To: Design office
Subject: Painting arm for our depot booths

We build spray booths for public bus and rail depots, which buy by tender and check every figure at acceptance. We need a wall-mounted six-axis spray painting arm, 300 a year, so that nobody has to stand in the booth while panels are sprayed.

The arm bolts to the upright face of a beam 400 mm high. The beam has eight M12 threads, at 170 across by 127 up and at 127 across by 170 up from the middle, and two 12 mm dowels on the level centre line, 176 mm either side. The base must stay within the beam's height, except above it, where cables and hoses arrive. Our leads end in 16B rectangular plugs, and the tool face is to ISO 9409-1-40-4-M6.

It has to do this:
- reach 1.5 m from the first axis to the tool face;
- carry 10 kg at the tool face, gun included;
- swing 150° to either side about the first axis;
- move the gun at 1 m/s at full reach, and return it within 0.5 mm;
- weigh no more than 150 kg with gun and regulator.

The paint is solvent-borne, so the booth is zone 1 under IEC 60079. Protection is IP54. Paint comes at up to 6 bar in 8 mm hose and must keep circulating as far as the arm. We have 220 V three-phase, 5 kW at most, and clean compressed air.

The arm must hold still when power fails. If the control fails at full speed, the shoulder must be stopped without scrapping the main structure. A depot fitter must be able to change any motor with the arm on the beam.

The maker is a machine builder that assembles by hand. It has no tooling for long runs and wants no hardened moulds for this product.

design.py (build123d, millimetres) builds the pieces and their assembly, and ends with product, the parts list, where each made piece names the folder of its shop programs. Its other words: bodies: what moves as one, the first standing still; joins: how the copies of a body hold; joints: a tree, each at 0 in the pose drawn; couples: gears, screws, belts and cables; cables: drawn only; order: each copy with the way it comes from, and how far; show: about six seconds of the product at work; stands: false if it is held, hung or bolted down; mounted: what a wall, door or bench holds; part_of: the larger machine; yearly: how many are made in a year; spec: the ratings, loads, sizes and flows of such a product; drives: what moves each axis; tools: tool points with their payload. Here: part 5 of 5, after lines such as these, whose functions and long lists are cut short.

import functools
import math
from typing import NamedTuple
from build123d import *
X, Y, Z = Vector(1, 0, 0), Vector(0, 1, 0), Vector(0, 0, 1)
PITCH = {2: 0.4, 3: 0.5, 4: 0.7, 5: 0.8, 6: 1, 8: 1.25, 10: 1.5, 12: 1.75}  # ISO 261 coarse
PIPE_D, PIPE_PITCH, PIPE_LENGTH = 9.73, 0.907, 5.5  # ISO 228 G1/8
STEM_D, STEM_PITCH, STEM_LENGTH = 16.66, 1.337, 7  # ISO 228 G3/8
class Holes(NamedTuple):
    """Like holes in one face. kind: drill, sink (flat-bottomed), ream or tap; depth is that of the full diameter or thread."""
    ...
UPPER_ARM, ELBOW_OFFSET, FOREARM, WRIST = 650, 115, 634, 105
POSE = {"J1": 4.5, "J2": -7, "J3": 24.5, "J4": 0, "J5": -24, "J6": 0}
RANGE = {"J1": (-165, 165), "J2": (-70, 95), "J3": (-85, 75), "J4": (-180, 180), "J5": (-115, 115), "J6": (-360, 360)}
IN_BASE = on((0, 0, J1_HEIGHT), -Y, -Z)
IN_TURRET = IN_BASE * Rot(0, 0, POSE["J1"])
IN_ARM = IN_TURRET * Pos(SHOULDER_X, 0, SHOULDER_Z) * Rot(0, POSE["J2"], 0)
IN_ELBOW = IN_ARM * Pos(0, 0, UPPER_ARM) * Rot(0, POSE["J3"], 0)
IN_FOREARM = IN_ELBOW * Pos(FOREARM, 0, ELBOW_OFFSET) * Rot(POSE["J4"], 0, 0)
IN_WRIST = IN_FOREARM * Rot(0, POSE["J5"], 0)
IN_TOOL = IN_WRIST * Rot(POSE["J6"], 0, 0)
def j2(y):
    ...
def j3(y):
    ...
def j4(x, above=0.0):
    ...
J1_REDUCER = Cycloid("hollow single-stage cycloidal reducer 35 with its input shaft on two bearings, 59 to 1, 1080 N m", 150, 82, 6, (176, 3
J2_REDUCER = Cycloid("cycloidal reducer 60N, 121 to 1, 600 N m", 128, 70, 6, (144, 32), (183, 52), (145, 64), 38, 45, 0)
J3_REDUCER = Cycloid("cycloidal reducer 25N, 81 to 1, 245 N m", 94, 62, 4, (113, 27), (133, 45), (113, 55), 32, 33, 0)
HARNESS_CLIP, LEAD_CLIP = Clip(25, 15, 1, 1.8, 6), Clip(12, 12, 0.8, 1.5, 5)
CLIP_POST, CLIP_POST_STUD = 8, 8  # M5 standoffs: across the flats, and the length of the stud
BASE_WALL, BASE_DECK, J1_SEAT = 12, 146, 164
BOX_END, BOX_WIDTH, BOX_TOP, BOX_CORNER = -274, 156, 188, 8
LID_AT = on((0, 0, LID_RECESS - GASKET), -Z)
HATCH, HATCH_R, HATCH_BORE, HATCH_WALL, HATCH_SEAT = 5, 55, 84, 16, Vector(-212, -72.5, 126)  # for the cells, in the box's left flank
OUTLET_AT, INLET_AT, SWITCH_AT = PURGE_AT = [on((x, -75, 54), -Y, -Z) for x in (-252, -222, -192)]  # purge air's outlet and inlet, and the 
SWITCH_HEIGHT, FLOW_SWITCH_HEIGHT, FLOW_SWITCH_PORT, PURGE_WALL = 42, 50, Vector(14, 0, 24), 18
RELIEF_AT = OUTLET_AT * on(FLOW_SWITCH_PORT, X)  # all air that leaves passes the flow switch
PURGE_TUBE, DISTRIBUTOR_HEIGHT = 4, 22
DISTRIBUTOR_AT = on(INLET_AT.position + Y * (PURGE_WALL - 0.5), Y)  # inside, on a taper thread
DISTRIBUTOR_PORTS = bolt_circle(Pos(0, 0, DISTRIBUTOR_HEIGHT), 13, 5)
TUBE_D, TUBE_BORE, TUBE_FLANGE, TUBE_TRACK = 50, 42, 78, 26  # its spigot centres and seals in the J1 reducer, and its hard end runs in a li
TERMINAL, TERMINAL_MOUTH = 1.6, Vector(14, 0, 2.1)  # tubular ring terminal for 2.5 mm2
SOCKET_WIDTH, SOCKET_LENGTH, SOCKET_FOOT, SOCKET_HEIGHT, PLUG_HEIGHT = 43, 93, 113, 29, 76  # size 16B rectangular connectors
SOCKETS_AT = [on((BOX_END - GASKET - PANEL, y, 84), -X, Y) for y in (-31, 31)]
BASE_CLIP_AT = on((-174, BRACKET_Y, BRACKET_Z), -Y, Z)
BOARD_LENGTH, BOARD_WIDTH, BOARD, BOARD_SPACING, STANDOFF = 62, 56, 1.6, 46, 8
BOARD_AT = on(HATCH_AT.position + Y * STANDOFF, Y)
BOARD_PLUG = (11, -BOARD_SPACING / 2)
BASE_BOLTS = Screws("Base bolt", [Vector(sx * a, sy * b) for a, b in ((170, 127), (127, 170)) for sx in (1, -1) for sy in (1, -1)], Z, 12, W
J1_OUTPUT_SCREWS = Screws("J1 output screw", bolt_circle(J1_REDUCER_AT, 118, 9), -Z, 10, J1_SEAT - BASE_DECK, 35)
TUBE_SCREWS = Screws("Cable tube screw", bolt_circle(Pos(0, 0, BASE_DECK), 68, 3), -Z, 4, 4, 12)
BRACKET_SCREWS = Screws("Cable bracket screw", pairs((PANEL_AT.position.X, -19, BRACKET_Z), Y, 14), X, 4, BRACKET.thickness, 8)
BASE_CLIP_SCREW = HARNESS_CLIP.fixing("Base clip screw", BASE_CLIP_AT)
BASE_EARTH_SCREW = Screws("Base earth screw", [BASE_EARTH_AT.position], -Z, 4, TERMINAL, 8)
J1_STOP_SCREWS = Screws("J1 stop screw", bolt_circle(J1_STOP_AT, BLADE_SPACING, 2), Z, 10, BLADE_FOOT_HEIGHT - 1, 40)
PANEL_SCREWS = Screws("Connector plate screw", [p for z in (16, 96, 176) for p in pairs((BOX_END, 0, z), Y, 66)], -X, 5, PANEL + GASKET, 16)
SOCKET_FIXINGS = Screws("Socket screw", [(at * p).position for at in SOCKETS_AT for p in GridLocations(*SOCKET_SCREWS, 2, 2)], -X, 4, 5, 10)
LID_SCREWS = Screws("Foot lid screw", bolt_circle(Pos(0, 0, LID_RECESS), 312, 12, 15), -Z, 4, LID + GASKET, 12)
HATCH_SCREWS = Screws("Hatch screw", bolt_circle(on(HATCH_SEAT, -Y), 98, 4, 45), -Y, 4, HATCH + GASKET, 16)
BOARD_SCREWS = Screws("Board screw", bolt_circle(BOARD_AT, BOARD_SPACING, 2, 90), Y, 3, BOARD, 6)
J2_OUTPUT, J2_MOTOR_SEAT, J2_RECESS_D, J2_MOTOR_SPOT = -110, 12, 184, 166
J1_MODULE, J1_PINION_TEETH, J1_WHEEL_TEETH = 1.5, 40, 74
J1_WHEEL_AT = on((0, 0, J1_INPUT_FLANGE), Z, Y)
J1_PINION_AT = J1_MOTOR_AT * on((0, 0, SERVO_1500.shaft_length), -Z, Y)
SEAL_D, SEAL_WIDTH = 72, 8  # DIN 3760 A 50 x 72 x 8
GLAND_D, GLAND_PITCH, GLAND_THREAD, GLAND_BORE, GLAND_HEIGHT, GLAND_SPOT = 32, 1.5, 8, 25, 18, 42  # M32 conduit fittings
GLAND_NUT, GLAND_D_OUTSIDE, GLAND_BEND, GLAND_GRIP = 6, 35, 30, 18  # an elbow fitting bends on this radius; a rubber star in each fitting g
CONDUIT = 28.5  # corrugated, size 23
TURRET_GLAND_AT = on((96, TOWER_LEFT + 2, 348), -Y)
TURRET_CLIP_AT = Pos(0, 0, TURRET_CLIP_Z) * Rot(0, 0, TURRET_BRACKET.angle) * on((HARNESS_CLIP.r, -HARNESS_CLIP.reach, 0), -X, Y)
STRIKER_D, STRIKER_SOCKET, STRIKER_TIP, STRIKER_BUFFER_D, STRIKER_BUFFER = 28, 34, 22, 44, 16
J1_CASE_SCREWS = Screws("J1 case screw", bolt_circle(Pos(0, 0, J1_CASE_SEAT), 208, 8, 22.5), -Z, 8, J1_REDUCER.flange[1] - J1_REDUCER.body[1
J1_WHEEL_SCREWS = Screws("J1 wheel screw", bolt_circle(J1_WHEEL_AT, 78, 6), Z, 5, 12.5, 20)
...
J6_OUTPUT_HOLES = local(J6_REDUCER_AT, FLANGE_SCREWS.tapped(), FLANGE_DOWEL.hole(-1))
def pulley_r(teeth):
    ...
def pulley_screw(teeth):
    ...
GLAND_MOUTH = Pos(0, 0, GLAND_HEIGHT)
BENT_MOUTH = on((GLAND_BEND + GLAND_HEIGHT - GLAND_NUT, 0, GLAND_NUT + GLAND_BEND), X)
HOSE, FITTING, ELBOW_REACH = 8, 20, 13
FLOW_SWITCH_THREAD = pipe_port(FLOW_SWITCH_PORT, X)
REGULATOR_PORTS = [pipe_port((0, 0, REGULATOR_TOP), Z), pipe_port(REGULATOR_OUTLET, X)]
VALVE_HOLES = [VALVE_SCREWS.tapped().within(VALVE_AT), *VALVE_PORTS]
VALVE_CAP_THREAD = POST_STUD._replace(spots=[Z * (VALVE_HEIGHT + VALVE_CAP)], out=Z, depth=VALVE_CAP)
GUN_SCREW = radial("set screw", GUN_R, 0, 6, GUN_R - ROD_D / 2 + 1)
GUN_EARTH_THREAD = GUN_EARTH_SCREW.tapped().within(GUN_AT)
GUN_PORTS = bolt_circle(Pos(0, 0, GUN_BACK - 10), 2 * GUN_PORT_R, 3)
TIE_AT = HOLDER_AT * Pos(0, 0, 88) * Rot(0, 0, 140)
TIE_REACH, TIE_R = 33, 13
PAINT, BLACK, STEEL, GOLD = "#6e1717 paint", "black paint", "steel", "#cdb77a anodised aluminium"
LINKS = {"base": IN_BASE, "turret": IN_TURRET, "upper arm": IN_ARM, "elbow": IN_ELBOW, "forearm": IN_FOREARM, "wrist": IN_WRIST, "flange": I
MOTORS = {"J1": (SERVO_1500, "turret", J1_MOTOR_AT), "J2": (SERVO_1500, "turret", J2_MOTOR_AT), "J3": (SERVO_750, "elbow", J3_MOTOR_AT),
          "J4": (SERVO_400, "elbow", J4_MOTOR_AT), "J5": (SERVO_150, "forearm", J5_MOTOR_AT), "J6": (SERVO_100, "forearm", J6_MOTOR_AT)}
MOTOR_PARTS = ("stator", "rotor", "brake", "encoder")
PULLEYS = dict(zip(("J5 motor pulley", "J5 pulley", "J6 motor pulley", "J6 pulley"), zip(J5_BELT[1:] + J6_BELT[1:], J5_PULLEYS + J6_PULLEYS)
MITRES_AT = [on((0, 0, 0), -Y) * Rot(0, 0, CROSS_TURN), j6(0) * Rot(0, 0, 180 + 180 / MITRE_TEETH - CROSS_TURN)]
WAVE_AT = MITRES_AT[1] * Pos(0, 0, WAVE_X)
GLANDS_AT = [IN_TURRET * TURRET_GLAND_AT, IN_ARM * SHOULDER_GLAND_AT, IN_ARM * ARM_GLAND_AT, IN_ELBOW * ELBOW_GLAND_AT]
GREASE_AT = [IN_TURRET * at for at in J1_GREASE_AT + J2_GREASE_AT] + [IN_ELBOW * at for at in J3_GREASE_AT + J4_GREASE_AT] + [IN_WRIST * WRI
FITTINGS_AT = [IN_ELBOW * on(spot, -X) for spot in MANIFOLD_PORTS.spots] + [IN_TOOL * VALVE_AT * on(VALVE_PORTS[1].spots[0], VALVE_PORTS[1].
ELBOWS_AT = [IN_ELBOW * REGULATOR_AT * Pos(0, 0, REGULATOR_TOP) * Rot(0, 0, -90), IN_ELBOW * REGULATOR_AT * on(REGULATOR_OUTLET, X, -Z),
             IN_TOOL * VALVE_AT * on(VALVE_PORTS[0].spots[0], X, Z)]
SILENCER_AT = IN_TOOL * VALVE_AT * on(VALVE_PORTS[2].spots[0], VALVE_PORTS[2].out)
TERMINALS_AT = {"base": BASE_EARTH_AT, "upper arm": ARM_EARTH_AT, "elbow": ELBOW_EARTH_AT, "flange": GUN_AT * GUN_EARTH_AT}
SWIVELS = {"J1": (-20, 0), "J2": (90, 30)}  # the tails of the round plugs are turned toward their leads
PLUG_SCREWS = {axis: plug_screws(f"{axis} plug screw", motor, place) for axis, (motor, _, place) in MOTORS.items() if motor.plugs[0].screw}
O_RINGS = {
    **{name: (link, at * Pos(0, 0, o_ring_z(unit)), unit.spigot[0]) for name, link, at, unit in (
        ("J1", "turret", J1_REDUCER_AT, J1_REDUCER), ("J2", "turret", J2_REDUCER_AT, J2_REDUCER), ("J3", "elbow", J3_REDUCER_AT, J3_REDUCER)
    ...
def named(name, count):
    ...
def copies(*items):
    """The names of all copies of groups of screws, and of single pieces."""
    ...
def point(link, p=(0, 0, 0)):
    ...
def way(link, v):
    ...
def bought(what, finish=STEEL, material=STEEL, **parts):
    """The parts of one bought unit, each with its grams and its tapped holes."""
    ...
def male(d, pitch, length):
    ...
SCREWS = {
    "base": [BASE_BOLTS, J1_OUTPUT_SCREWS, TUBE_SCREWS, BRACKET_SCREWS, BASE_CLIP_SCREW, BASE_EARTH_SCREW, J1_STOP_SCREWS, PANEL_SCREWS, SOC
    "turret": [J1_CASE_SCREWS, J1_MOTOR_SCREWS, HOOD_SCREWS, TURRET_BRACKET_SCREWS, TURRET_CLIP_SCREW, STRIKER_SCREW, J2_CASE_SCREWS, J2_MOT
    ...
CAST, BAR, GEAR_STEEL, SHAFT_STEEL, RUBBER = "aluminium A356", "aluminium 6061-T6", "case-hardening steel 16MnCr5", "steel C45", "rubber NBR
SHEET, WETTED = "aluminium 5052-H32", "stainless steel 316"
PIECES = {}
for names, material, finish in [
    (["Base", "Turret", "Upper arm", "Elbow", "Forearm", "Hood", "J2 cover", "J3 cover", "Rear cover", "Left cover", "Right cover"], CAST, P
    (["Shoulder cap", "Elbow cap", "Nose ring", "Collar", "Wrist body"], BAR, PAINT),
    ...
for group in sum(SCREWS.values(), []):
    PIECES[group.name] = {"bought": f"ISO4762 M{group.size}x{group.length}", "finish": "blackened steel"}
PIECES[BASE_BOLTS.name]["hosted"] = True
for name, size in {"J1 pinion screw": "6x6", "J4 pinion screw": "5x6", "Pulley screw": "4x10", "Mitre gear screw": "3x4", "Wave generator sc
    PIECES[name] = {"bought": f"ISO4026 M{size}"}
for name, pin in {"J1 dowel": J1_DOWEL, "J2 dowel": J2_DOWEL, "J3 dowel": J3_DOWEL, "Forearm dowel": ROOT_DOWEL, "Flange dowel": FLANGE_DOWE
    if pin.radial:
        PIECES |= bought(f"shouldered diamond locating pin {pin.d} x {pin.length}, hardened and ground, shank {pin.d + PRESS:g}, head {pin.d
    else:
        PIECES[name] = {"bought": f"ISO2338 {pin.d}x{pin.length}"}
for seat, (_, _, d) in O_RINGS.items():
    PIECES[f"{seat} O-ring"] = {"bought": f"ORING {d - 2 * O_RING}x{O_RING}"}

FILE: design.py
for axis, (motor, _, _) in MOTORS.items():
    what = f"AC servo motor 220 V {motor.watts} W, {motor.frame} frame, 24 V brake, 17 bit absolute encoder, with keyed and locked plugs"
    parts = {f"{axis}_{part}": [round(share * motor.grams)] for part, share in zip(MOTOR_PARTS, (0.58, 0.22, 0.16, 0.04))}
    parts[f"{axis}_rotor"] += [shaft_thread(motor)] if motor.centre else []
    if axis in PLUG_SCREWS:
        parts[f"{axis}_brake" if motor.frame > 40 else f"{axis}_encoder"].append(plug_threads(motor, False))
        parts[f"{axis}_encoder"].append(plug_threads(motor, True))
    plugs = {f"{axis}_{name}": [round(plug.width**3 / (180 if plug.thread else 300))] for name, plug in zip(("plug", "encoder_plug"), motor.plugs)}
    PIECES |= bought(what, BLACK, **parts) | bought(what, *(("black plastic", "PBT-GF30") if axis in PLUG_SCREWS else ("nickel", "zinc")), **plugs)
for name, (teeth, _) in PULLEYS.items():
    PIECES |= bought(f"timing pulley 3M, {teeth} teeth, bore {WRIST_SHAFT}, {'two' if 'motor' in name else 'no'} flanges", "aluminium", "aluminium", **{name: [round(0.019 * teeth**2), pulley_screw(teeth)]})
for name, belt in (("J5 belt", J5_BELT), ("J6 belt", J6_BELT)):
    PIECES[name] = {"bought": f"timing belt 3M, {belt[0] * BELT_PITCH} long, {BELT_WIDTH} wide", "finish": "black rubber", "material": "rubber", "grams": round(0.045 * belt[0]), "flexible": True}
PIECES |= bought(J1_REDUCER.name, J1_case=[6400], J1_carrier=[9800, *J1_CARRIER_HOLES[:1]], J1_input_shaft=[1300, J1_INPUT_HOLES])
PIECES |= bought(J2_REDUCER.name, J2_case=[2900], J2_carrier=[5550, *J2_CARRIER_HOLES[:1]], J2_input_gear=[450])
PIECES |= bought(J3_REDUCER.name, J3_case=[1250], J3_carrier=[2400, *J3_CARRIER_HOLES[:1]], J3_input_gear=[150])
PIECES |= bought("hollow strain wave reducer 20, 50 to 1, 25 N m", J4_housing=[938], J4_flexspline=[276, J4_OUTPUT_HOLES], J4_wave_generator=[120, J4_INPUT_HOLES])
PIECES |= bought("strain wave reducer 17 with input shaft, 50 to 1, 21 N m", J5_housing=[480], J5_flexspline=[150, J5_OUTPUT_HOLES], J5_wave_generator=[70])
PIECES |= bought("flat strain wave reducer unit 20 with sealed crossed roller bearing and Oldham hub, 50 to 1, 17 N m",
                 "blackened steel", J6_housing=[390], J6_flexspline=[170, J6_OUTPUT_HOLES[0]], J6_wave_generator=[90, WAVE_SCREW])
PIECES |= bought("thin section bearing 50 x 65 x 7, radial, sealed, clearance C3, 6.1 kN", Support_bearing_outer=[32], Support_bearing_inner=[20])
PIECES |= bought("thin section bearing 70 x 90 x 10, radial, sealed, clearance C3, 12 kN", Nose_bearing_outer=[85], Nose_bearing_inner=[50])
PIECES |= bought(f"inner ring spacer {WRIST_SHAFT} x {WRIST_SHAFT + 2} x {CARTRIDGE_LIP}", Shaft_spacer=[4])
PIECES |= bought(f"mitre gear, module {MITRE_MODULE}, {MITRE_TEETH} teeth, hardened", Mitre_gear=[13, MITRE_SCREW])
CONNECTOR = "heavy-duty modular connector 16B with hood, coded, 500 V: 6 pins of 40 A and 26 of 16 A for power, or 42 for signals, and earth"
PIECES |= bought(CONNECTOR, "#a9acab paint", "aluminium", Socket=[220], Plug=[260]) | bought(CONNECTOR, Plug_levers=[50]) | bought(CONNECTOR, "black plastic", "PA6", Plug_gland=[30])
VALVE = "quick exhaust valve G1/8, with end cap"
PIECES |= bought(VALVE, "#e4e4de paint", "aluminium", Trigger_valve=[230, *VALVE_HOLES]) | bought(VALVE, "#2a3fa8 paint", "aluminium", Valve_cap=[40, VALVE_CAP_THREAD])
PIECES |= bought("automatic air spray gun, 1.3 mm nozzle", BLACK, "aluminium", Spray_gun=[480, GUN_SCREW, GUN_EARTH_THREAD])
PIECES |= bought("air-piloted paint pressure regulator, inlet G3/8, outlet and pilot G1/8", "stainless steel 304", "stainless steel 304", Paint_regulator=[750, *REGULATOR_PORTS])
PIECES |= bought(f"polyurethane tube 92 Shore A, {STRIKER_BUFFER_D} across, cut to {STRIKER_BUFFER}", "black rubber", "rubber", Striker_sleeve=[22])
PIECES |= bought(f"polyurethane stop buffer 92 Shore A, {BUFFER_D} x {BUFFER}, with stud M6", "black rubber", "rubber", J2_buffer=[16])
PIECES |= bought("push-in elbow G1/8 for 8 mm hose, nickel-plated", "nickel", "brass", Purge_inlet=[28])
PIECES |= bought(f"push-in distributor R1/8 to 5 tubes of {PURGE_TUBE} mm, with restrictors of 8 l/min", "nickel", "brass", Purge_distributor=[45])
PIECES |= bought("air flow switch G1/8, Ex ia, closes at 35 l/min", "stainless steel 304", "stainless steel 304", Flow_switch=[110, FLOW_SWITCH_THREAD])
PIECES |= bought("pressure switch G1/8, Ex ia, closes at 0.5 kPa", "stainless steel 304", "stainless steel 304", Pressure_switch=[85])
PIECES |= bought("purge relief valve G1/8 with spark arrestor, opens at 2 kPa", "stainless steel 304", "stainless steel 304", Relief_valve=[45])
PIECES |= bought(f"stainless taper plug DIN 906 M{TAPER_PLUG} x {TAPER_PITCH}", WETTED, WETTED, Passage_plug=[2])
PIECES |= bought(f"shaft seal DIN 3760 A {TUBE_D} x {SEAL_D} x {SEAL_WIDTH}", "black rubber", RUBBER, Shaft_seal=[22])
PIECES |= bought(f"shaft seal DIN 3760 A {SLEEVE_D} x {J4_SEAL_D} x {J4_SEAL_WIDTH}", "black rubber", RUBBER, J4_seal=[5])
PIECES |= bought("cable tie 4.8 x 300", "white plastic", "PA6", Cable_tie=[2])
PIECES |= bought("cable tie 4.8 x 370", "white plastic", "PA6", Neck_tie=[2])
PIECES |= bought("hexagon standoff M3 x 8, male and female", "brass", "brass", Standoff=[2, Holes("board", [Z * STANDOFF], Z, 3, 6, "tap")])
for name, length in (("Elbow_standoff", ELBOW_POST), ("Forearm_standoff", FOREARM_POST)):
    PIECES |= bought(f"hexagon standoff M5 x {length}, male and female", "zinc steel", **{name: [round(0.42 * length), Holes("clip", [Z * length], Z, LEAD_CLIP.screw, 2 * LEAD_CLIP.screw, "tap")]})
for name, clip, grams in (("Harness_clip", HARNESS_CLIP, 16), ("Lead_clip", LEAD_CLIP, 6)):
    what = f"rubber-lined P-clip DIN 3016, {clip.d} x {clip.width}, M{clip.screw}"
    PIECES |= bought(what, "zinc steel", **{name: [grams]}) | bought(what, "black rubber", "rubber EPDM", **{f"{name}_lining": [grams // 5]})
for shape, fitting, star, grams in (("straight", "Cable_gland", "Gland_star", 24), ("90 degree", "Conduit_elbow", "Elbow_star", 48)):
    what = f"sealed {shape} swivel conduit fitting M32 with strain relief, for corrugated conduit size 23"
    PIECES |= bought(what, "black plastic", "PA6", **{fitting: [grams]}) | bought(what, "black rubber", RUBBER, **{star: [2]})
PIECES |= bought("screw plug DIN 908 M10 x 1 with sealing ring", Grease_plug=[7]) | bought("bare ring terminal 2.5 mm2, M4", "tin", "copper", Earth_terminal=[1])
PIECES |= bought("stainless push-in fitting G1/8 for 8 mm hose", WETTED, WETTED, Hose_fitting=[16]) | bought("stainless push-in elbow G1/8 for 8 mm hose", WETTED, WETTED, Hose_elbow=[30])
PIECES |= bought("push-in elbow G1/8 for 8 mm hose", "#2a3fa8 plastic", "PBT-GF30", Valve_elbow=[14]) | bought("sintered silencer G1/8", "brass", "brass", Silencer=[8])
PIPE_ENDS = ("Hose fitting", "Hose elbow", "Valve elbow", "Silencer", "Purge inlet", "Pressure switch", "Flow switch", "Relief valve")
for name, thread in {"Paint regulator": (STEM_D, STEM_PITCH, STEM_LENGTH), **dict.fromkeys(PIPE_ENDS, (PIPE_D, PIPE_PITCH, PIPE_LENGTH)), "Passage plug": (TAPER_PLUG, TAPER_PITCH, TAPER_LENGTH),
                     "Purge distributor": (PIPE_D, PIPE_PITCH, PIPE_LENGTH + 2), **dict.fromkeys(("Elbow standoff", "Forearm standoff"), (LEAD_CLIP.screw, PITCH[LEAD_CLIP.screw], CLIP_POST_STUD)),
                     "Standoff": (3, PITCH[3], HATCH - 0.5), **dict.fromkeys(("Cable gland", "Conduit elbow"), (GLAND_D, GLAND_PITCH, GLAND_THREAD)), "Grease plug": (10, 1, 8), "J2 buffer": (6, PITCH[6], BUFFER_STUD)}.items():
    PIECES[name].setdefault("threads", []).append(male(*thread))
PIECES["Cable tie"]["flexible"] = PIECES["Neck tie"]["flexible"] = True
# The 688 bearings have rubber seals, which keep the wrist's grease from the belt
PIECES |= {"Shaft bearing outer": {"bought": "BEARING 688"}, "Shaft bearing inner": {"bought": "BEARING 688"}, "Holder stud": {"bought": "ROD M10x40"}, "Post stud": {"bought": "ROD M8x30"},
           "Post nut": {"bought": "ISO4032 M8"}, "Base washer": {"bought": "ISO7089 M12", "finish": "blackened steel"}}


def motor(axis, *parts):
    return [f"{axis} {part}" for part in parts or MOTOR_PARTS]


def stators(*axes):
    return [name for axis in axes for name in motor(axis, "stator", "brake", "encoder", "plug", "encoder plug")]


BODIES = {
    "base": ["Base"],
    "turret": ["Turret", "J1 case", "Shaft seal", "Striker", "Striker sleeve", "Hood gasket", "Hood seal", "Hood", "Stop block", "J2 gasket", "J2 cover", "J2 case", "Cable gland-1", "Gland star-1",
               "Turret bracket", "Harness clip-2", "Harness clip lining-2", *named("Grease plug", 4), *stators("J1", "J2")],
    "upper arm": ["Upper arm", "J2 carrier", "J2 dowel", "Shoulder cap", "Elbow cap", "Hose holder", "Holder stud", "Cable tie", "J3 dowel", "J3 carrier", "Earth terminal-2", "Cable gland-2", "Gland star-2",
                  "Conduit elbow-1", "Elbow star-1", *named("J2 buffer", 2)],
    "elbow": ["Elbow", "J3 case", "J3 gasket", "J3 cover", "Rear gasket", "Rear cover", "J4 housing", "Nose ring", "Nose bearing outer", "Manifold", "Paint regulator", "J4 seal",
              "Conduit elbow-2", "Elbow star-2", "Elbow standoff", "Lead clip-1", "Lead clip lining-1",
              "Earth terminal-3", *named("Grease plug", 8)[4:], *named("Pillar", 2), *named("Passage plug", 2), *named("Hose fitting", 2), *named("Hose elbow", 2), *stators("J3", "J4")],
    "forearm": ["Forearm", "J4 flexspline", "Nose bearing inner", "Collar", "Cable sleeve", "Forearm dowel", "Left cover", "Right cover", "J5 belt", "J6 belt", "J5 housing", "Support bearing outer", "Neck tie",
                "Forearm standoff", "Lead clip-2", "Lead clip lining-2", *named("Sleeve liner", 2), *named("Side gasket", 2), *named("Motor plate", 2), *stators("J5", "J6")],
    "wrist": ["Wrist body", "Support bearing inner", "J5 flexspline", "Trunnion", "Bearing spacer", "Bearing cartridge", "J6 housing", "Grease plug-9", *named("Shaft bearing outer", 4)],
    "flange": ["Tool flange", "J6 flexspline", "Flange dowel", "Tool dowel", "Adapter plate", "Trigger valve", "Valve cap", "Post stud", "Gun post", "Gun rod", "Spray gun",
               "Rod screw", "Gun screw", "Hose fitting-3", "Valve elbow", "Silencer", "Post nut", "Earth terminal-4"],
    "J1 input": ["J1 input shaft", "J1 wheel"],
    "J1 motor": ["J1 rotor", "J1 pinion", "J1 pinion screw"],
    "J2 motor": ["J2 rotor", "J2 input gear"],
    "J3 motor": ["J3 rotor", "J3 input gear"],
    "J4 input": ["J4 wave generator", "J4 wheel"],
    "J4 motor": ["J4 rotor", "J4 pinion", "J4 pinion screw"],
    "J5 input": ["J5 wave generator", "J5 pulley", "Pulley screw-2"],
    "J5 motor": ["J5 rotor", "J5 motor pulley", "Pulley screw-1"],
    "J6 input": ["J6 shaft", "J6 wave generator", "Wave generator screw", "Mitre gear-2", "Mitre gear screw-2", "Shaft bearing inner-3", "Shaft spacer", "Shaft bearing inner-4"],
    "cross shaft": ["Cross shaft", "J6 pulley", "Pulley screw-4", "Mitre gear-1", "Mitre gear screw-1", *named("Shaft bearing inner", 2)],
    "J6 motor": ["J6 rotor", "J6 motor pulley", "Pulley screw-3"],
}
for seat, (link, _, _) in O_RINGS.items():
    BODIES[link].append(f"{seat} O-ring")


def hinge(name, parent, body, at, axis):
    joint = {"name": name, "type": "hinge", "on": parent, "moves": body, "at": point(LINKS[parent], at), "axis": way(LINKS[parent], axis)}
    return joint | ({"range": [limit - POSE[name] for limit in RANGE[name]]} if name in RANGE else {})


JOINTS = [
    hinge("J1", "base", "turret", (0, 0, J1_SEAT), Z),
    hinge("J2", "turret", "upper arm", j2(J2_OUTPUT), Y),
    hinge("J3", "upper arm", "elbow", j3(J3_OUTPUT), Y),
    hinge("J4", "elbow", "forearm", j4(J4_SEAT + J4_OUTPUT), X),
    hinge("J5", "forearm", "wrist", (0, 0, 0), Y),
    hinge("J6", "wrist", "flange", (J6_OUTPUT, 0, 0), X),
    hinge("J1 input", "turret", "J1 input", J1_WHEEL_AT.position, Z),
    hinge("J4 input", "elbow", "J4 input", J4_WHEEL_AT.position, X),
    hinge("J5 input", "forearm", "J5 input", J5_REDUCER_AT.position, Y),
    hinge("J6 input", "wrist", "J6 input", (WAVE_X, 0, 0), X),
    hinge("cross shaft", "wrist", "cross shaft", TRUNNION_AT.position, Y),
    *[hinge(f"{axis} motor", link, f"{axis} motor", place.position, along) for (axis, (_, link, place)), along in zip(MOTORS.items(), (Z, Y, Y, X, Y, Y))],
]


def couple(follows, drive, follower, driver, **how):
    return {"follows": follows, "drive": drive, "between": copies(follower, driver), **how}


COUPLES = [
    couple("J1 input", "J1", "J1 input shaft", "J1 carrier", ratio=59, unit=True),
    couple("J1 motor", "J1 input", "J1 pinion", "J1 wheel", ratio=-J1_WHEEL_TEETH / J1_PINION_TEETH),
    couple("J2 motor", "J2", "J2 input gear", "J2 carrier", ratio=121, unit=True),
    couple("J3 motor", "J3", "J3 input gear", "J3 carrier", ratio=-81, unit=True),
    couple("J4 input", "J4", "J4 wave generator", "J4 flexspline", ratio=-50, unit=True),
    couple("J4 motor", "J4 input", "J4 pinion", "J4 wheel", ratio=-J4_WHEEL_TEETH / J4_PINION_TEETH),
    couple("J5 input", "J5", "J5 wave generator", "J5 flexspline", ratio=-50, unit=True),
    couple("J5 motor", "J5 input", "J5 motor pulley", "J5 pulley", belt="J5 belt-1"),
    couple("J6 input", "J6", "J6 wave generator", "J6 flexspline", ratio=-50, unit=True),
    couple("cross shaft", "J6 input", "Mitre gear-1", "Mitre gear-2", ratio=1),
    couple("J6 motor", "cross shaft", "J6 motor pulley", "J6 pulley", belt="J6 belt-1"),
]
# The motors give 7.2, 7.2, 2.4, 1.27, 0.48 and 0.32 N m, and three times that briefly. Each axis is rated by its reducer, or by its motor and gearing less losses where that is lower.
# On a wall J1 carries the arm's weight, 560 N m when it is stretched out sideways under full load: half of what its reducer is rated for.
RATINGS = {"J1": (610, 1800, 163), "J2": (600, 1500, 148), "J3": (155, 460, 223), "J4": (25, 56, 250), "J5": (20, 34, 270), "J6": (11, 34, 337)}  # N m rated and peak, degrees a second
DRIVES = [{"joint": axis, "by": copies(*motor(axis, "stator", "rotor")), "rated": rated, "peak": peak, "speed": speed, "brake": True, **({"with": "J5"} if axis == "J6" else {})}
          for axis, (rated, peak, speed) in RATINGS.items()]
# The tool's dowel and the lip seals are drawn at their nominal size; the m6 of the pin and the rubber rim of the seals give the interference
# The diamond pins are pressed in with their lands square to the line from the axis
JOINS = [[*copies(a, b), how] for a, b, how in [
    ("J1 dowel", "Base", "press"), ("J2 dowel", "Upper arm", "press"), ("J3 dowel", "Upper arm", "press"), ("Forearm dowel", "Collar", "press"), ("Tool dowel", "Tool flange", "press"),
    ("Shaft seal", "Turret", "press"), ("J4 seal", "Elbow", "press"), ("Striker sleeve", "Striker", "press"),
    ("Support bearing outer", "Forearm", "press"), ("Nose bearing outer", "Nose ring", "press"), ("Flange dowel", "Tool flange", "press"),
    *[(liner, "Cable tube", "press") for liner in named("Tube liner", 2)], *[(liner, "Cable sleeve", "press") for liner in named("Sleeve liner", 2)],
    ("Support bearing inner", "Trunnion", "glue"), ("Nose bearing inner", "Collar", "glue"),
    ("Cable tie", "Hose holder", "tie"), ("Neck tie", "Forearm", "tie"), ("Hood seal", "Turret", "glue"),
    *[(f"Shaft bearing outer-{k + 1}", seat, "press") for k, seat in enumerate(2 * ["Trunnion"] + 2 * ["Bearing cartridge"])],
]]

# ---- Order of assembly
def put(link, out, travel, *items):
    return {"put": [item for item in items if isinstance(item, str) and item[0] == "@"] or copies(*items), "from": way(link, out), "travel": travel}


def screw_in(link, *groups):
    return [put(link, screws.out, screws.length + 2, screws) for screws in groups]


def screw_in_from_side(link, screws, axis, names=None):
    """Screws, or their washers, that are brought in sideways, toward the axis, before they go down."""
    outward = [(Vector(spot) - axis * Vector(spot).dot(axis)).normalized() for spot in screws.spots]
    return [{"put": [name], "path": [way(link, screws.out * (screws.length + 2)), way(link, out * 150)]} for name, out in zip(names or copies(screws), outward)]


def run_in(place, name, travel=14):
    """A fitting, plug or set screw goes in along its own axis."""
    return put(place, Z, travel, name)


def first(*items):
    return {"put": copies(*items)}


def laid(*items):
    return {"put": copies(*items), "in_place": "wound"}


def group(name, link, out, travel, *steps):
    """What is built aside, and then goes in as one."""
    return [{"group": name, "steps": list(steps)}, put(link, out, travel, f"@{name}")]


def sealed(name, seat, link, out, travel):
    """A piece that goes in with its O-ring on."""
    return group(name.lower(), link, out, travel, first(name), laid(f"{seat} O-ring"))


def cover(link, place, screws, gasket_name, name, travel):
    return [put(link * place, Z, travel, gasket_name), put(link * place, Z, travel, name), *screw_in(link, screws)]


def pulley_on(name, screw):
    teeth, at = PULLEYS[name]
    return [put(IN_FOREARM * at, Z, 15, name), put(IN_FOREARM * at, Y, pulley_r(teeth) + 2, f"Pulley screw-{screw}")]


def wrist_motor(axis, plate, out, screws, plate_screws):
    return [*group(f"{axis} drive", IN_FOREARM, out, 110, first(*motor(axis)), put(IN_FOREARM, out, 25, plate), *screw_in(IN_FOREARM, screws)), *screw_in(IN_FOREARM, plate_screws)]


def plugs_on(axis, travel=12):
    """Each plug is pushed home, and its ring nut or its screw is tightened."""
    servo_motor, link, place = MOTORS[axis]
    steps = [run_in(LINKS[link] * place * servo_motor.socket(signal), name, travel) for signal, name in enumerate(motor(axis, "plug", "encoder plug"))]
    return steps + ([put(LINKS[link], PLUG_SCREWS[axis].out, travel, PLUG_SCREWS[axis])] if axis in PLUG_SCREWS else [])


def geared_motor(axis, link, travel, screw):
    """The reducer's input gear is screwed to the motor's shaft, and goes in with it."""
    return group(f"{axis} drive", link, Y, travel, first(*motor(axis)), put(link, -Y, 60, f"{axis} input gear"), put(link, -Y, 40, screw), *plugs_on(axis))


def steered(link, items, *moves):
    """Pieces that reach their place round a corner; the moves lead from there outward."""
    return {"put": copies(*items), "path": [way(link, move) for move in moves]}


def lined(name, liner, link, out, travel, *more):
    """A tube that goes in with a liner pressed into either end."""
    return group(name.lower(), link, out, travel, first(name), put(link, out, 90, f"{liner}-1"), put(link, -out, 90, f"{liner}-2"), *more)


def bearing(k):
    return f"Shaft bearing outer-{k}", f"Shaft bearing inner-{k}"


# The leads are plugged to their motors, and drawn toward the base with the purge tubes, contacts first, once the conduits are on.
# The clips are closed on them from the wrist back to the base, each with its axis at zero, and the contacts are then snapped into the connectors
ORDER = [
    first("Base"), put(IN_BASE, Z, 25, "J1 dowel"), put(IN_BASE, Z, 65, "Stop blade"), *screw_in(IN_BASE, J1_STOP_SCREWS),
    *[run_in(IN_BASE * at, name) for at, name in zip([*PURGE_AT, RELIEF_AT], ("Flow switch", "Purge inlet", "Pressure switch", "Relief valve"))], steered(IN_BASE, ["Purge distributor"], Y * 14, -X * 70),
    *group("turret", IN_BASE, Z, 60,
           first("Turret"), put(IN_TURRET, -Z, 100, "Shaft seal"),
           *group("J1 reducer", IN_TURRET, -Z, 90, first("J1 case", "J1 carrier", "J1 input shaft"), laid("J1 O-ring"), put(IN_TURRET, Z, 20, "J1 wheel"), *screw_in(IN_TURRET, J1_WHEEL_SCREWS)),
           *screw_in(IN_TURRET, J1_CASE_SCREWS), put(IN_TURRET, -Z, 45, "Striker"), *screw_in(IN_TURRET, STRIKER_SCREW), put(IN_TURRET, -Z, 25, "Striker sleeve")),
    *screw_in(IN_BASE, J1_OUTPUT_SCREWS), *lined("Cable tube", "Tube liner", IN_BASE, -Z, 320, laid("Tube O-ring")), *screw_in(IN_BASE, TUBE_SCREWS),
    put(IN_BASE, -Z, 170, "Earth terminal-1"), *screw_in(IN_BASE, BASE_EARTH_SCREW),
    *group("J2 reducer", IN_TURRET, -Y, 120, first("J2 case", "J2 carrier"), laid("J2 O-ring")), *screw_in(IN_TURRET, J2_CASE_SCREWS),
    *geared_motor("J2", IN_TURRET, 190, J2_GEAR_SCREW), *screw_in(IN_TURRET, J2_MOTOR_SCREWS), put(IN_TURRET, X, 25, "Stop block"), *screw_in(IN_TURRET, J2_STOP_SCREWS),
    *group("upper arm", IN_ARM, -Y, 40, first("Upper arm"), put(IN_ARM, Y, 20, "J2 dowel", "J3 dowel"), *[run_in(IN_ARM * at, f"J2 buffer-{k + 1}") for k, at in enumerate(BUFFERS_AT)]),
    *screw_in(IN_ARM, J2_OUTPUT_SCREWS),
    *group("elbow", IN_ELBOW, Y, 30,
           first("Elbow"), put(IN_ELBOW, Y, 110, "Elbow standoff"),
           *group("J3 reducer", IN_ELBOW, -Y, 90, first("J3 case", "J3 carrier"), laid("J3 O-ring")), *screw_in(IN_ELBOW, J3_CASE_SCREWS),
           *geared_motor("J3", IN_ELBOW, 150, J3_GEAR_SCREW), *screw_in(IN_ELBOW, J3_MOTOR_SCREWS), put(IN_ELBOW, X, 75, "J4 seal"), laid("J4 O-ring"),
           *group("J4 reducer", IN_ELBOW, X, 65, first("J4 housing", "J4 flexspline", "J4 wave generator"), put(IN_ELBOW, -X, 15, "J4 wheel"), *screw_in(IN_ELBOW, J4_WHEEL_SCREWS)),
           *screw_in(IN_ELBOW, J4_CASE_SCREWS),
           *group("nose ring", IN_ELBOW, X, 12, first("Nose ring"), put(IN_ELBOW, X, 12, "Nose bearing outer", "Nose bearing inner")), *screw_in(IN_ELBOW, NOSE_SCREWS),
           *group("J4 drive", IN_ELBOW, -X, 155, first(*motor("J4")), put(IN_ELBOW, X, 25, "J4 pinion"), put(IN_ELBOW * J4_PINION_AT, -X, 10, "J4 pinion screw"), *plugs_on("J4")),
           *screw_in(IN_ELBOW, J4_MOTOR_SCREWS)),
    *screw_in(IN_ARM, J3_OUTPUT_SCREWS),
    *sealed("Collar", "Collar", IN_FOREARM, X, 40), *screw_in(IN_FOREARM, J4_OUTPUT_SCREWS),
    laid("Sleeve O-ring"), *lined("Cable sleeve", "Sleeve liner", IN_FOREARM, X, 140), *screw_in(IN_FOREARM, SLEEVE_SCREWS), put(IN_FOREARM, X, 12, "Forearm dowel"),
    *group("forearm", IN_FOREARM, X, 20,
           first("Forearm"), laid("Root O-ring"), put(IN_FOREARM, -Y, 12, "Support bearing outer", "Support bearing inner"),
           put(IN_FOREARM, Y, 35, "J5 housing", "J5 flexspline", "J5 wave generator"), *screw_in(IN_FOREARM, J5_CASE_SCREWS),
           {"put": copies("Wrist body"), "path": [way(IN_WRIST, -Y * 2), way(IN_WRIST, X * 120)]}, put(IN_WRIST, -Y, 90, J5_OUTPUT_SCREWS),
           *group("trunnion", IN_WRIST, -Y, 45,
                  first("Trunnion"), laid("Trunnion O-ring"), put(IN_WRIST, Y, 35, *bearing(2)), put(IN_WRIST, Y, 30, "Bearing spacer"), put(IN_WRIST, Y, 8, *bearing(1)),
                  put(IN_WRIST, -Y, 45, "Cross shaft"), put(IN_WRIST, Y, 12, "Mitre gear-1"), put(IN_WRIST * MITRES_AT[0], Y, 8, "Mitre gear screw-1")),
           *screw_in(IN_WRIST, TRUNNION_SCREWS),
           *group("J6 input", IN_WRIST, X, 55,
                  first("Bearing cartridge"), put(IN_WRIST, X, 18, *bearing(4)), put(IN_WRIST, -X, 28, "Shaft spacer"), put(IN_WRIST, -X, 8, *bearing(3)),
                  put(IN_WRIST, X, 50, "J6 shaft"), put(IN_WRIST, -X, 12, "Mitre gear-2"), put(IN_WRIST * MITRES_AT[1], Y, 8, "Mitre gear screw-2")),
           put(IN_WRIST, X, 24, CARTRIDGE_SCREWS), laid("J6 O-ring"), put(IN_WRIST, X, 14, "J6 wave generator"), put(IN_WRIST * WAVE_AT, Y, 8, "Wave generator screw"),
           put(IN_WRIST, X, 18, "J6 housing", "J6 flexspline"), *screw_in(IN_WRIST, J6_CASE_SCREWS),
           *group("tool flange", IN_TOOL, X, 8, first("Tool flange"), put(IN_TOOL, -X, 10, "Flange dowel"), put(IN_TOOL, X, 10, "Tool dowel")), put(IN_TOOL, X, 30, FLANGE_SCREWS),
           put(IN_FOREARM, -Y, 115, "Forearm standoff"), steered(IN_FOREARM, ["Lead clip-2", "Lead clip lining-2"], -Y * 12, X * 25 + Z * 22, -Y * 80), put(IN_FOREARM, -Y, 85, FOREARM_CLIP_SCREW),
           *wrist_motor("J5", "Motor plate-1", Y, J5_MOTOR_SCREWS, J5_PLATE_SCREWS), *wrist_motor("J6", "Motor plate-2", -Y, J6_MOTOR_SCREWS, J6_PLATE_SCREWS),
           *plugs_on("J5", 25), *plugs_on("J6", 30), *[step for k, name in enumerate(PULLEYS) for step in pulley_on(name, k + 1)], laid("J5 belt"), laid("J6 belt")),
    *[put(IN_FOREARM, pair.out, pair.length + 2, *copies(ROOT_SCREWS)[2 * k:2 * k + 2]) for k, pair in enumerate(ROOT_PAIRS)],
    put(IN_ARM, -Y, 55, "Earth terminal-2"), *screw_in(IN_ARM, ARM_EARTH_SCREW),
    *sealed("Shoulder cap", "Shoulder cap", IN_ARM, -Y, 12), *screw_in(IN_ARM, SHOULDER_CAP_SCREWS),
    *[put(at, Z, 14, f"{fitting}-{k + 1}", f"{star}-{k + 1}") for places, fitting, star in ((GLANDS_AT[:2], "Cable gland", "Gland star"), (GLANDS_AT[2:], "Conduit elbow", "Elbow star")) for k, at in enumerate(places)],
    steered(IN_ELBOW, ["Lead clip-1", "Lead clip lining-1"], Y * 8, Z * 55, -X * 100), put(IN_ELBOW, Y, 90, ELBOW_CLIP_SCREW),
    put(IN_TURRET, -X, 45, "Turret bracket"), *screw_in(IN_TURRET, TURRET_BRACKET_SCREWS), put(IN_TURRET, -X, 45, "Harness clip-2", "Harness clip lining-2"), *screw_in(IN_TURRET, TURRET_CLIP_SCREW),
    *group("connector plate", IN_BASE, -X, 120,
           first("Connector plate"), *[put(IN_BASE, -X, 22, *(f"{part}-{k}" for part in ("Socket", "Plug", "Plug levers", "Plug gland"))) for k in (1, 2)], *screw_in(IN_BASE, SOCKET_FIXINGS),
           put(IN_BASE, X, 30, "Connector gasket"), put(IN_BASE, X, 20, "Cable bracket"), *screw_in(IN_BASE, BRACKET_SCREWS),
           put(IN_BASE, -Y, 20, "Harness clip-1", "Harness clip lining-1"), *screw_in(IN_BASE, BASE_CLIP_SCREW)),
    *screw_in(IN_BASE, PANEL_SCREWS),
    *group("J1 drive", IN_TURRET, Z, 70, first(*motor("J1")), put(IN_TURRET, -Z, 45, "J1 pinion"), put(IN_TURRET * J1_PINION_AT, -X, 10, "J1 pinion screw")),
    *screw_in(IN_TURRET, J1_MOTOR_SCREWS), *plugs_on("J1"),
    *group("battery hatch", IN_BASE, -Y, 30,
           first("Battery hatch"), put(IN_BASE, Y, 8, *named("Standoff", 2)), put(IN_BASE, Y, 8, "Battery board"), *screw_in(IN_BASE, BOARD_SCREWS), put(IN_BASE, Y, 30, "Hatch gasket")),
    *screw_in(IN_BASE, HATCH_SCREWS), *cover(IN_BASE, LID_AT, LID_SCREWS, "Foot gasket", "Foot lid", 15),
    *sealed("Elbow cap", "Elbow cap", IN_ARM, -Y, 12), *screw_in(IN_ARM, ELBOW_CAP_SCREWS), *[run_in(at, f"Grease plug-{k + 1}") for k, at in enumerate(GREASE_AT)],
    put(IN_TURRET, Z, 180, "Hood gasket"), put(IN_TURRET, Z, 180, "Hood seal"), {"put": copies("Hood"), "path": [way(IN_TURRET, -X), way(IN_TURRET, Z * 180)]}, *screw_in(IN_TURRET, HOOD_SCREWS),
    *cover(IN_TURRET, J2_COVER_AT, J2_COVER_SCREWS, "J2 gasket", "J2 cover", 60), *cover(IN_ELBOW, J3_COVER_AT, J3_COVER_SCREWS, "J3 gasket", "J3 cover", 45),
    *cover(IN_ELBOW, REAR_COVER_AT, REAR_SCREWS, "Rear gasket", "Rear cover", 30),
    *cover(IN_FOREARM, LEFT_COVER_AT, LEFT_COVER_SCREWS, "Side gasket-1", "Left cover", 25), *cover(IN_FOREARM, RIGHT_COVER_AT, RIGHT_COVER_SCREWS, "Side gasket-2", "Right cover", 25),
    put(IN_ARM, -Y, 20, "Holder stud"), put(IN_ARM, -Y, 30, "Hose holder"), *[{"put": copies(tie), "in_place": "tied"} for tie in ("Cable tie", "Neck tie")],
    put(IN_ELBOW, X, 10, *named("Pillar", 2)),
    *group("regulator", IN_ELBOW, Z, 60,
           first("Manifold"), put(IN_ELBOW, Y, 10, "Passage plug-1"), put(IN_ELBOW, -Y, 10, "Passage plug-2"), put(IN_ELBOW, -X, 8, *named("Hose fitting", 2)), put(IN_ELBOW, -X, 8, "Paint regulator"),
           *[run_in(at, f"Hose elbow-{k + 1}", 8) for k, at in enumerate(ELBOWS_AT[:2])]),
    *screw_in(IN_ELBOW, MANIFOLD_SCREWS),
    *group("gun", IN_TOOL, X, 15,
           first("Adapter plate"), put(IN_TOOL, X, 10, "Trigger valve", "Valve cap"), *screw_in(IN_TOOL, VALVE_SCREWS), run_in(FITTINGS_AT[2], "Hose fitting-3", 8), run_in(ELBOWS_AT[2], "Valve elbow", 8),
           run_in(SILENCER_AT, "Silencer", 8), put(IN_TOOL, X, 12, "Post stud"), put(IN_TOOL, X, 25, "Post nut"), put(IN_TOOL, X, 16, "Gun post")),
    *screw_in(IN_TOOL, ADAPTER_SCREWS),
    put(IN_TOOL, -Y, 25, "Gun rod"), put(IN_TOOL, X, 12, "Rod screw"), put(IN_TOOL, -Y, 60, "Spray gun"), put(IN_TOOL * GUN_AT, X, 16, "Gun screw"),
    put(IN_ELBOW, -Y, 10, "Earth terminal-3"), *screw_in(IN_ELBOW, ELBOW_EARTH_SCREW), put(IN_TOOL, -Z, 10, "Earth terminal-4"), *screw_in(IN_TOOL, GUN_EARTH_SCREW),
    *screw_in_from_side(IN_BASE, BASE_BOLTS, Z, named("Base washer", 8)), *screw_in_from_side(IN_BASE, BASE_BOLTS, Z),
]

# ---- Cables and hoses. A way is a list of (body, point, direction or None), each in its link's coordinates
def route(d, finish, *legs):
    """A cable along ways, one after the other; a leg is a way, and the cable's place in the bundle that takes it."""
    path = [(*stop, place) for leg, place in legs for stop in leg]
    points = [(LINKS[body] * Pos(p)).position for body, p, *_ in path]
    side, through = Vector(way(IN_BASE, Y)), []
    for k, (body, _, along, place) in enumerate(path):
        ahead = Vector(way(LINKS[body], along)) if along else (points[k + 1] - points[k]).normalized() + (points[k] - points[k - 1]).normalized()
        ahead = ahead.normalized()
        side = (side - ahead * side.dot(ahead)).normalized() if place.length else side
        spot = points[k] + side * place.X + ahead.cross(side) * place.Y
        through.append([body, [round(v, 2) for v in spot], [round(v, 4) for v in ahead]])
    return {"d": d, "finish": finish, "through": through}


def stops(body, *points):
    """Points of a way in one body; three numbers, and perhaps a direction."""
    return [(body, p[:3], p[3] if len(p) > 3 else None) for p in points]


def along_curve(body, curve, count):
    """Even stops on a curve, from its start to short of its end."""
    return [(body, curve @ (k / count), curve % (k / count)) for k in range(count)]


def alone(*ways):
    return sum(ways, []), Vector()


def mouth(body, place, p, out):
    """The end of a hose or lead in its fitting."""
    at = Plane(LINKS[body])
    return stops(body, (*at.to_local_coords((place * Pos(p)).position), at.to_local_coords(at.origin - Vector(way(place, out)))))


def leaving(end):
    return [(body, p, -along) for body, p, along in end[::-1]]


def beside(path, y, z):
    return [(body, Vector(p) + Vector(0, y, z), along) for body, p, along in path]


def motor_plug(axis, signal):
    motor, link, place = MOTORS[axis]
    return mouth(link, LINKS[link] * place * motor.socket(signal) * Rot(0, 0, SWIVELS.get(axis, (0, 0))[signal]), motor.plugs[signal].mouth, X)


def through_clip(body, clip, place, along):
    return stops(body, *[(*(clip.middle(place) + along * side * (clip.width / 2 + 1.5)), along) for side in (-1, 1)])


def round_the_bend(body, place):
    """The way out through an elbow fitting, from its thread to its cuff."""
    bend = Edge.make_tangent_arc(Z * GLAND_NUT, Z, (GLAND_BEND, 0, GLAND_NUT + GLAND_BEND)).moved(place)
    return stops(body, (*(place * Pos(0, 0, -GLAND_THREAD)).position, bend % 0), *[(*bend @ t, bend % t) for t in (0, 0.5, 1)])


def terminal(link):
    return mouth(link, LINKS[link] * TERMINALS_AT[link], TERMINAL_MOUTH, X)


# The harness: through the J1 tube, in a conduit from the turret to the J2 axis, up the arm, in a slack conduit to the elbow, and through the J4 sleeve
TURRET_PORT, SHOULDER_PORT = ((at * GLAND_MOUTH).position for at in (TURRET_GLAND_AT, SHOULDER_GLAND_AT))
ARCH_FEET = Vector(TURRET_PORT.X, SHOULDER_PORT.Y, TURRET_PORT.Z), j2(SHOULDER_PORT.Y)
SHOULDER_ARCH = Edge.make_tangent_arc(ARCH_FEET[0], -Y, ARCH_FEET[1])
# The elbow's conduit is 525 long, and bows out behind the arm; over all of J3's range it bends on a radius of 100 or more
ARM_PORT, ELBOW_PORT = ARM_GLAND_AT * BENT_MOUTH, IN_ARM.inverse() * IN_ELBOW * ELBOW_GLAND_AT * BENT_MOUTH
ELBOW_LOOP = Edge.make_bezier(ARM_PORT.position, (ARM_PORT * Pos(0, 0, 120)).position, (-200, -180, 295), (-165, -215, 610), (ELBOW_PORT * Pos(0, 0, 90)).position, ELBOW_PORT.position)
SHOULDER_CONDUIT = stops("turret", (*TURRET_PORT, -Y)) + along_curve("turret", SHOULDER_ARCH, 6) + stops("upper arm", (*SHOULDER_PORT, Y))
ELBOW_CONDUIT = along_curve("upper arm", ELBOW_LOOP, 16) + mouth("elbow", IN_ARM * ELBOW_PORT, Vector(), Z)
TO_TURRET = (through_clip("base", HARNESS_CLIP, BASE_CLIP_AT, X) + stops("base", (-70, 0, 54, X), (-20, 0, 74), (0, 0, 124, Z))
             + stops("turret", (0, 0, 312, Z)) + through_clip("turret", HARNESS_CLIP, TURRET_CLIP_AT, Z))
TO_ARM = (stops("turret", (13, 6, 448), (40, 12, 459), (67, 17, 445), (82, 18, 410), (92, 6, 370), (TURRET_PORT.X, -40, TURRET_PORT.Z, -Y)) + SHOULDER_CONDUIT + stops("upper arm", (0, -186, 0, Y)))
UP_THE_ARM = TO_ARM + stops("upper arm", (0, -162, 10), (0, -152, 34, Z), (0, -149, 165, Z))
TO_ELBOW = (UP_THE_ARM + stops("upper arm", (0, -139, 190)) + round_the_bend("upper arm", ARM_GLAND_AT) + ELBOW_CONDUIT
            + leaving(round_the_bend("elbow", ELBOW_GLAND_AT)) + stops("elbow", (54, 34, -24, Z)))
TO_WRIST = (stops("elbow", (54, 27, 28, Z), (45, 25, 51)) + through_clip("elbow", LEAD_CLIP, ELBOW_CLIP_AT, -X) + stops("elbow", (-14, 20, 69), (-22, 12, 88), (-14, 4, 107), (8, 0, 115, X), (50, 0, 115, X))
            + stops("forearm", (COLLAR_X + 20, 0, 0, X), (-300, 0, 0, X)) + through_clip("forearm", LEAD_CLIP, FOREARM_CLIP_AT, X))
ARM_MIDDLE, WRIST_MIDDLE = Vector(3.6, -2.9), Vector(3.9, 1.7)  # of the thinner bundles that go on past the turret's clip, and past the elbow


def bundled(shared, place):
    """The legs from the base's clip to the end of a shared way."""
    place = Vector(place)
    further = [] if shared is TO_TURRET else [(TO_ELBOW, place - ARM_MIDDLE), (TO_WRIST, place - WRIST_MIDDLE)] if shared is TO_WRIST else [(shared, place - ARM_MIDDLE)]
    return [(TO_TURRET, place), *further]


# Axis, encoder or power, diameter, shared way, place in the bundle, and its own way to the motor
HARNESS = [
    ("J1", False, 8, TO_TURRET, (-3.4, 8.7), stops("turret", (-10, 6, 445), (-12, 24, 461), (-15, 52, 463), (-26, 69, 456))),
    ("J1", True, 6, TO_TURRET, (3.5, 9.8), stops("turret", (-16, 21, 448), (-30, 49, 458))),
    ("J2", False, 8, TO_TURRET, (-8.1, -4.7), stops("turret", (19, -6, 456), (58, 6, 466), (103, 43, 456))),
    ("J2", True, 6, TO_TURRET, (-9.2, 4.8), stops("turret", (8, 7, 461), (72, 42, 454), (116, 59, 445), (148, 86, 428), (159, 119, 420))),
    ("J3", False, 6, TO_ELBOW, (-1.2, -5.8), stops("elbow", (55, 46, 15), (43, 66, 36), (38, 89, 32))),
    ("J3", True, 5, TO_ELBOW, (10.8, -1.4), stops("elbow", (56, 61, 10), (48, 76, 26), (40, 106, 31))),
    ("J4", False, 6, TO_ELBOW, (8.3, -6.3), stops("elbow", (65, 36, 34), (10, 54, 86), (-33, 41, 115))),
    ("J4", True, 5, TO_ELBOW, (-3.2, -0.4), stops("elbow", (40, 46, 46), (4, 43, 93), (-47, 39, 113), (-66, 27, 123))),
    ("J5", False, 4.5, TO_WRIST, (1.4, -1.2), stops("forearm", (-136, -1, -41), (-129, -16, -38))),
    ("J5", True, 4.5, TO_WRIST, (4.6, 4.6), stops("forearm", (-140, 6, -33), (-134, -21, -34))),
    ("J6", False, 4.5, TO_WRIST, (5.9, -1.6), stops("forearm", (-134, 24, -38), (-111, 41, -36))),
    ("J6", True, 4.5, TO_WRIST, (0.3, 3.1), stops("forearm", (-125, 8, -32), (-93, 38, -39))),
]
# One purge tube ends at the far side of each room: in the hood, the J2 cover, the top of the upper arm, the J3 cover and the fork
PURGE_TUBES = [
    (TO_TURRET, (-5, -10.2), stops("turret", (-13, -43, 449), (-42, -52, 456), (-120, -56, 450, -X))),
    (TO_TURRET, (-11.4, 0.3), stops("turret", (16, -4, 462), (83, 38, 464), (112, 68, 467), (122, 103, 480), (143, 158, 503), (170, 184, 510, X))),
    (UP_THE_ARM, (1.1, -10.2), stops("upper arm", (13, -149, 261), (20, -129, 480), (20, -125, 600, Z))),
    (TO_ELBOW, (5.1, -10.2), stops("elbow", (52, 61, 1), (50, 100, -11), (40, 126, -18), (20, 136, -20, -X))),
    (TO_WRIST, (8, 2.1), stops("forearm", (-126, 15, -30), (-84, 0, -28, X))),
]
# Supply rails, all from the controller in its cabinet, whose stop button drops the drives' contactor and the brakes' 24 V:
#   purge, clean air from the cabinet's purge controller: it flushes the arm with 40 l/min for 20 minutes before any other rail is switched on, and then keeps it at 1 kPa (IEC 60079-2, Ex pxb);
#     five tubes of 8 l/min each take it to the rooms, and it flows back along the harness to the base, and out through the flow switch and the relief valve
#   purge sensors, each on its own blue lead to an Ex ia input: the 20 minutes count only while the flow switch sees 35 l/min, which a pinched tube or a clogged outlet doesn't let through,
#     and begin again if it opens; the pressure switch drops all rails under 0.5 kPa
#   motor power, 220 V three-phase from one servo driver an axis, on connector 1: J1 and J2 1500 W, 9 A (27 A peak), 4 x 1.5 mm2 on the 40 A pins; J3 750 W, 4.5 A (13 A) and J4 400 W, 2.8 A (8 A), 4 x 0.75 mm2;
#     J5 150 W, 1.6 A (5 A) and J6 100 W, 1.1 A (3.3 A), 4 x 0.5 mm2; all cores are ETFE insulated; the fourth earths the motor and its link; each driver is fused and trips on overload
#   brakes, 24 V, 3 A in all, from each driver's brake output, on a pair in that axis's power cable
#   encoders, 5 V, 0.2 A each, and RS-485 to that axis's driver, on connector 2, in a screened cable of three pairs
#   encoder back-up, 3.6 V, 0.6 mA, held to 36 mA a cell, from the battery board to connector 2, and on the third pair of each encoder cable
CABLES = []
for k, (axis, signal, d, shared, place, own) in enumerate(HARNESS):
    contact = stops("base", (BOX_END + 12, SOCKETS_AT[signal].position.Y, 56 + 11 * (k // 2), X))
    CABLES.append(route(d, "#2f6b3a rubber" if signal else "#d9701e rubber", alone(contact), *bundled(shared, place), alone(own, motor_plug(axis, signal))))
# The board's lead is slack, so that the hatch comes out with the board on it
CABLES.append(route(3, "black rubber", alone(leaving(mouth("base", IN_BASE * BOARD_AT, (*BOARD_PLUG, BOARD + 7), Z)),
                                             stops("base", (-216, -24, 154), (-186, 4, 158), (-176, 36, 150), (-210, 46, 146), (-240, 33, 136), (BOX_END + 12, 31, 120, -X)))))
# Earth wires from connector 1 to the two links that carry no motor
EARTH, EARTH_CONTACT = "#8fb32a plastic", stops("base", (BOX_END + 12, SOCKETS_AT[0].position.Y, 45, X))
CABLES.append(route(3, EARTH, alone(EARTH_CONTACT, stops("base", (-222, -30, 38), (-180, -28, 44), (-134, -20, 90), (-110, -4, 128)), terminal("base"))))
CABLES.append(route(3, EARTH, alone(EARTH_CONTACT), *bundled(TO_ARM, (3.8, -5.4)), alone(stops("upper arm", (0, -168, -8), (0, -147, -20), (0, -134, -10)), terminal("upper arm"))))
BLUE, PALE = "#5560c8 plastic", "#dfe2dc plastic"
for port, (shared, place, own) in zip(DISTRIBUTOR_PORTS, PURGE_TUBES):
    CABLES.append(route(PURGE_TUBE, BLUE, alone(leaving(mouth("base", IN_BASE * DISTRIBUTOR_AT, port, Z))), *bundled(shared, place), alone(own)))
CABLES += [route(CONDUIT, "black plastic", alone(conduit)) for conduit in (SHOULDER_CONDUIT, ELBOW_CONDUIT)]
for at in SOCKETS_AT:  # the leads to the controller arch back over the beam
    top = at * Pos(0, 0, SOCKET_HEIGHT + PLUG_HEIGHT + 44)
    x, y, z = top.position
    CABLES.append(route(16, "black rubber", alone(stops("base", (x, y, z, -X), (x - 50, y, z - 50, -Z), (x, y, z - 100, X), (x + 70, y, z - 100, X)))))
# The purge hose and the leads of both switches go back over the beam too
CABLES.append(route(HOSE, BLUE, alone(leaving(mouth("base", IN_BASE * INLET_AT, (FITTING, 0, ELBOW_REACH), X)), stops("base", (-228, -90, -20, -Z)))))
for at, height in ((SWITCH_AT, SWITCH_HEIGHT), (OUTLET_AT, FLOW_SWITCH_HEIGHT)):
    x, y, z = (at * Pos(0, 0, height)).position
    CABLES.append(route(4, BLUE, alone(stops("base", (x, y, z, -Y), (x - 4, y - 16, z - 8), (x - 12, y - 22, z - 30), (x - 20, y - 14, -20, -Z)))))

# Five hoses come over the beam and past the hood to the tie on the arm's holder. They draw more length from a loop behind the beam as J1 and J2 turn, and the loop is left out
# The ranges are those of the bare arm: with these hoses on the gun, the paint programs keep J4 and J6 within about a quarter turn each way
TIE = (TIE_AT * Pos(TIE_REACH, 0, 0)).position
TO_TIE = (stops("base", (-340, -104, -20, Z), (-325, -110, 60), (-296, -114, 150), (-236, -120, 262), (-160, -128, 380))
          + stops("upper arm", (-190, -190, 170), (-110, -260, 350), (-58, -312, 460), (-30, -308, 522), (TIE.X, TIE.Y - 14, TIE.Z, Y), (TIE.X, TIE.Y + 6, TIE.Z, Y)))
# The gun's two air hoses hang from the holder in a spiral wrap; the paint hose and the gun's earth wire join them at the forearm's tie
HANGING, WRAP_TURNS, WRAP_R = Spline((84, -176, 68), (138, -174, 88), (200, -182, 100), (266, -180, 108)), 12, 9
TO_NECK = stops("elbow", (44, -210, -64), (58, -198, 16)) + along_curve("elbow", HANGING, 4) + stops("elbow", (276, -176, 109), (306, -130, 110), (324, -82, 96), (350, -52, 79))
TO_GUN = stops("forearm", (NECK_TIE_X, *tuple(NECK_TIE_HOSES)[:2], X), (-208, -50, -49), (-172, -66, -54), (-105, -88, -36), (-17, -95, -2), (59, -89, 10))

IN_GUN = IN_TOOL * GUN_AT
PAINT_IN, PAINT_BACK, PILOT = [mouth("elbow", at, Z * FITTING, Z) for at in FITTINGS_AT[:2]] + [mouth("elbow", ELBOWS_AT[0], (FITTING, 0, ELBOW_REACH), X)]
GUN_ENDS = [mouth("flange", IN_GUN, port, -Z) for port in GUN_PORTS]
for finish, angle, rest in [
    (PALE, 0, stops("elbow", (26, -208, -40), (34, -196, 40), (46, -124, 140), (72, -66, 226), (116, -47, 250)) + PAINT_IN),
    (PALE, 72, stops("elbow", (14, -204, -50), (2, -200, 34), (-3, -148, 114), (-6, -50, 220), (30, 18, 238), (100, 47, 254)) + PAINT_BACK),
    (BLUE, 144, stops("elbow", (22, -204, -46), (16, -196, 34), (14, -140, 124), (24, -74, 226)) + PILOT),
    (BLUE, 216, beside(TO_NECK, -4, 0) + beside(TO_GUN, -4, 2.5) + stops("flange", (108, -69, -8), (157, -46, -6)) + GUN_ENDS[1]),
    (BLUE, 288, beside(TO_NECK, 4, 0) + beside(TO_GUN, 4, 2.5) + stops("flange", (100, -56, -44), (132, 4, -76)) + mouth("flange", FITTINGS_AT[2], Z * FITTING, Z)),
]:
    CABLES.append(route(HOSE, finish, (TO_TIE, (X * 7.2).rotate(Axis.Z, angle)), alone(rest)))
CABLES.append(route(HOSE, PALE, alone(leaving(mouth("elbow", ELBOWS_AT[1], (FITTING, 0, ELBOW_REACH), X)), stops("elbow", (222, -24, 276), (296, -86, 170), (332, -80, 112), (356, -54, 74)),
                                      beside(TO_GUN, 0, -4.5), stops("flange", (108, -62, 2), (157, -38, 10)), GUN_ENDS[0])))
CABLES.append(route(HOSE, BLUE, alone(leaving(mouth("flange", ELBOWS_AT[2], (FITTING, 0, ELBOW_REACH), X)), stops("flange", (180, 84, 16), (186, 54, 36), (164, 16, 36), (150, -4, 14), (172, -11, -5)), GUN_ENDS[2])))
CABLES.append(route(2, BLUE, alone(stops("elbow", *[(*(HANGING @ t + (Z * WRAP_R).rotate(Axis.X, turn)), HANGING % t * 0.33 + (-Y).rotate(Axis.X, turn))
                                                    for t, turn in [(k / (4 * WRAP_TURNS), 90 * k) for k in range(4 * WRAP_TURNS)]]))))
# The gun is bonded to the elbow, past the bearings of the wrist, by a wire that hangs behind the forearm
CABLES.append(route(3, EARTH, alone(leaving(terminal("elbow")), stops("elbow", (110, -74, 100), (190, -46, 44), (290, -24, 30), (360, -30, 62)), beside(TO_GUN, -5.6, -3.2),
                                    stops("flange", (108, -73, -19), (157, -50, -18), (204, -26, -22)), terminal("flange"))))

product = {
    "name": "Wall-mounted six-axis spray painting arm",
    "yearly": 300,
    "pieces": PIECES,
    "bodies": {body: copies(*names, *SCREWS.get(body, [])) for body, names in BODIES.items()},
    "joins": JOINS,
    "joints": JOINTS,
    "couples": COUPLES,
    "drives": DRIVES,
    "tools": [{"on": "Tool flange-1", "at": point(IN_TOOL, X * WRIST), "payload_kg": 10}],
    "cables": CABLES,
    "order": ORDER,
    "show": [{"move": {"J1": -28, "J4": -35, "J5": 10, "J6": 30}, "seconds": 1}, {"move": {"J1": 22, "J4": 35, "J5": 10, "J6": -30}, "seconds": 1.3},
             {"move": {"J2": 28, "J3": -70, "J4": 20, "J5": 70, "J6": -20}, "seconds": 1}, {"move": {"J1": -28, "J4": -20, "J6": 20}, "seconds": 1.3},
             {"move": {"J1": -5, "J2": 35, "J3": -10, "J4": 0, "J5": -55, "J6": 90}, "seconds": 1.1}, {"move": dict.fromkeys(POSE, 0), "seconds": 0.9}],
    "stands": False,
    "mounted": ["Base-1"],
    "part_of": "spray booth",
    "spec": {"grams": 132000, "volts": 220, "watts": 4400, "ip": 54, "mates": [["Tool flange-1", f"PCD {FLANGE_PCD}"]],
             "flows": [{"of": "paint", "bar": 6, "in": point(FITTINGS_AT[0], Z * 3), "out": point(FITTINGS_AT[1], Z * 3), "bore": 4}]},
}
